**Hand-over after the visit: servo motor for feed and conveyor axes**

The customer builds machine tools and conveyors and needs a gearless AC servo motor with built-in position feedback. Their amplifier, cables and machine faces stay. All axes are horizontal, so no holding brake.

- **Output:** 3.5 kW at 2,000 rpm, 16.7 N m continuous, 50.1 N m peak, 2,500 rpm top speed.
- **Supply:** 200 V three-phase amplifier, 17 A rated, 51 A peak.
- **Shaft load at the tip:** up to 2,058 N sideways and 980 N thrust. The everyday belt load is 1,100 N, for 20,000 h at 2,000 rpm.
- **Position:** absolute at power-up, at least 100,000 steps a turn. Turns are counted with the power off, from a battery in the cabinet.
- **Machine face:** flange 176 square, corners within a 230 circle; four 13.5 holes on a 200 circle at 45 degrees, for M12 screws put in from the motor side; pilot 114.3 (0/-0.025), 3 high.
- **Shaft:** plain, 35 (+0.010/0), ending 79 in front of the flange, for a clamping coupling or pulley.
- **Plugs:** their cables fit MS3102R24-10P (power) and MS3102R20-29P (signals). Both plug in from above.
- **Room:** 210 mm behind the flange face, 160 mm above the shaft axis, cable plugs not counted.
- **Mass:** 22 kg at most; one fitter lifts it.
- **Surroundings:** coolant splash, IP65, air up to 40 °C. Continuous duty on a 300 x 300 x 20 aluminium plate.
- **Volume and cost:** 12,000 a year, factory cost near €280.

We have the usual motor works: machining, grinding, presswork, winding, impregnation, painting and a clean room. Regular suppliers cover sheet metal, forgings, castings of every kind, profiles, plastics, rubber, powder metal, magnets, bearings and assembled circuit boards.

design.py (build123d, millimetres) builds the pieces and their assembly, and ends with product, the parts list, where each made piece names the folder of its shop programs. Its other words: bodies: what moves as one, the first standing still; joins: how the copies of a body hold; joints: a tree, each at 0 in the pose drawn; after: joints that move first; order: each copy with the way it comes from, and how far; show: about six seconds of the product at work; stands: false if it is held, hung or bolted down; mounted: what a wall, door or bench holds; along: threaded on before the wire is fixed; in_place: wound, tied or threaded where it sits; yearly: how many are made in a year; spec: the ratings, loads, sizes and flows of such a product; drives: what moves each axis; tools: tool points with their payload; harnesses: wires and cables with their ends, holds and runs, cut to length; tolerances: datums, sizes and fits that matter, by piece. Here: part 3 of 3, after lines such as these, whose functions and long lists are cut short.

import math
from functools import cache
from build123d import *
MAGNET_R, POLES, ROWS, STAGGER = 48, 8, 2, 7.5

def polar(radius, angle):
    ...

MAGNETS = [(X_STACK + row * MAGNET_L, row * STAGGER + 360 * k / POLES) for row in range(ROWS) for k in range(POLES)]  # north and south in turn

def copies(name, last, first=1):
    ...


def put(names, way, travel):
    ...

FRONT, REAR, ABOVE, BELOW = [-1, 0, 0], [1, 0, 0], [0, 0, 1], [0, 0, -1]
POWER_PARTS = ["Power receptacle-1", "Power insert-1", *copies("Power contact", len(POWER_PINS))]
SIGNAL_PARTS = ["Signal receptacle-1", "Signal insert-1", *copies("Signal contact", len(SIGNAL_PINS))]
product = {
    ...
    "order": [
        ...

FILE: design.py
        {"group": "rotor", "steps": [
            {"put": ["Shaft-1"]},
            put("Balance ring-1", REAR, 120),
            put("Rotor core-1", REAR, 120),
            *[put(name, [0, *polar(1, turn)], 20) for name, (_, turn) in zip(copies("Magnet", ROWS * POLES), MAGNETS)],
            *[{"put": [name], "in_place": "wound"} for name in copies("Magnet band", ROWS)],
            put("Balance ring-2", REAR, 40),
            put("Bearing retainer-1", FRONT, 120),
            put(["Front bearing inner-1", "Front bearing outer-1"], FRONT, 120),
            put("Circlip-1", FRONT, 100),
            put(["Rear bearing inner-1", "Rear bearing outer-1"], REAR, 40),
            put("Coupling hub-1", REAR, 20),
            put("@front end", FRONT, 120),
            put(copies("Seal washer", 4), FRONT, 100),
            put(copies("Retainer screw", 4), FRONT, 120),
            put("Shaft seal-1", FRONT, 100)]},
        {"group": "rear end", "steps": [
            {"put": ["Rear bracket-1"]}, put("Rear O-ring-1", FRONT, 25), put("Bearing shim-1", FRONT, 30), put("Wave washer-1", FRONT, 30),
            put("Bearing O-ring-1", FRONT, 20), put("Encoder dowel-1", REAR, 15)]},
        {"group": "detector", "steps": [{"put": ["Detector board-1"]}, put("Board link-1", REAR, 10)]},
        {"group": "spindle", "steps": [
            {"put": ["Encoder shaft-1"]},
            put(["Encoder bearing inner-2", "Encoder bearing outer-2"], FRONT, 25),
            put("Spindle shim-1", FRONT, 20),
            put("Spindle wave washer-1", FRONT, 20),
            put(["Encoder bearing inner-1", "Encoder bearing outer-1"], FRONT, 20),
            put("Coupling hub-2", FRONT, 20),
            put("Turn magnet-1", REAR, 10)]},
        {"group": "main board", "steps": [{"put": ["Encoder board-1"]}, put(["Emitter-1", "Link socket-1"], FRONT, 10)]},
        {"group": "encoder", "steps": [
            {"put": ["Encoder housing-1"]},
            put("@spindle", FRONT, 35),
            put("@detector", REAR, 20),
            put("Code disc-1", REAR, 20),
            put(copies("Detector screw", 2), REAR, 25),
            put("Dust ring-1", REAR, 30),
            put("@main board", REAR, 20),
            put(copies("Board screw", 3), REAR, 30)]},
        {"put": ["Frame-1"]},
        put("@stator", REAR, 130),
        put("Lead grommet-1", ABOVE, 20),
        put("@board with leads", REAR, 45),  # into the cold frame; its leads go out through the grommet first, while it is held off
        put("Earth lock washer-1", ABOVE, 10),
        put("Earth screw-1", ABOVE, 20),
        put("Box gasket-1", ABOVE, 20),
        put("Connector box-1", ABOVE, 20),
        put("Power gasket-1", ABOVE, 20),
        put(POWER_PARTS, ABOVE, 30),
        put(copies("Box screw", 4), ABOVE, 70),
        put("@rotor", FRONT, 140),
        put(copies("Lock washer", 4), FRONT, 100),
        put(copies("Bracket screw", 4), FRONT, 120),
        put("@rear end", REAR, 40),
        put(copies("Lock washer", 8, 5), REAR, 20),
        put(copies("Bracket screw", 8, 5), REAR, 40),
        put("Coupling slider-1", REAR, 30),
        put("Encoder O-ring-1", REAR, 20),
        put("@encoder", REAR, 30),  # with the slider's slots and the encoder hub's arms both pointing at the dowel
        put(copies("Housing screw", 2), REAR, 40),
        put("Cover gasket-1", REAR, 30),
        put("Encoder cover-1", REAR, 45),
        put(copies("Cover screw", 4), REAR, 60),
        put("Signal gasket-1", ABOVE, 90),
        put(SIGNAL_PARTS, ABOVE, 100),
        put(copies("Receptacle screw", 4), ABOVE, 100),
    ],
    "show": [{"move": {"shaft": 90}, "seconds": 0.8}, {"move": {"shaft": -180}, "seconds": 1.2}, {"move": {"shaft": 1440}, "seconds": 4, "steady": True}],
}
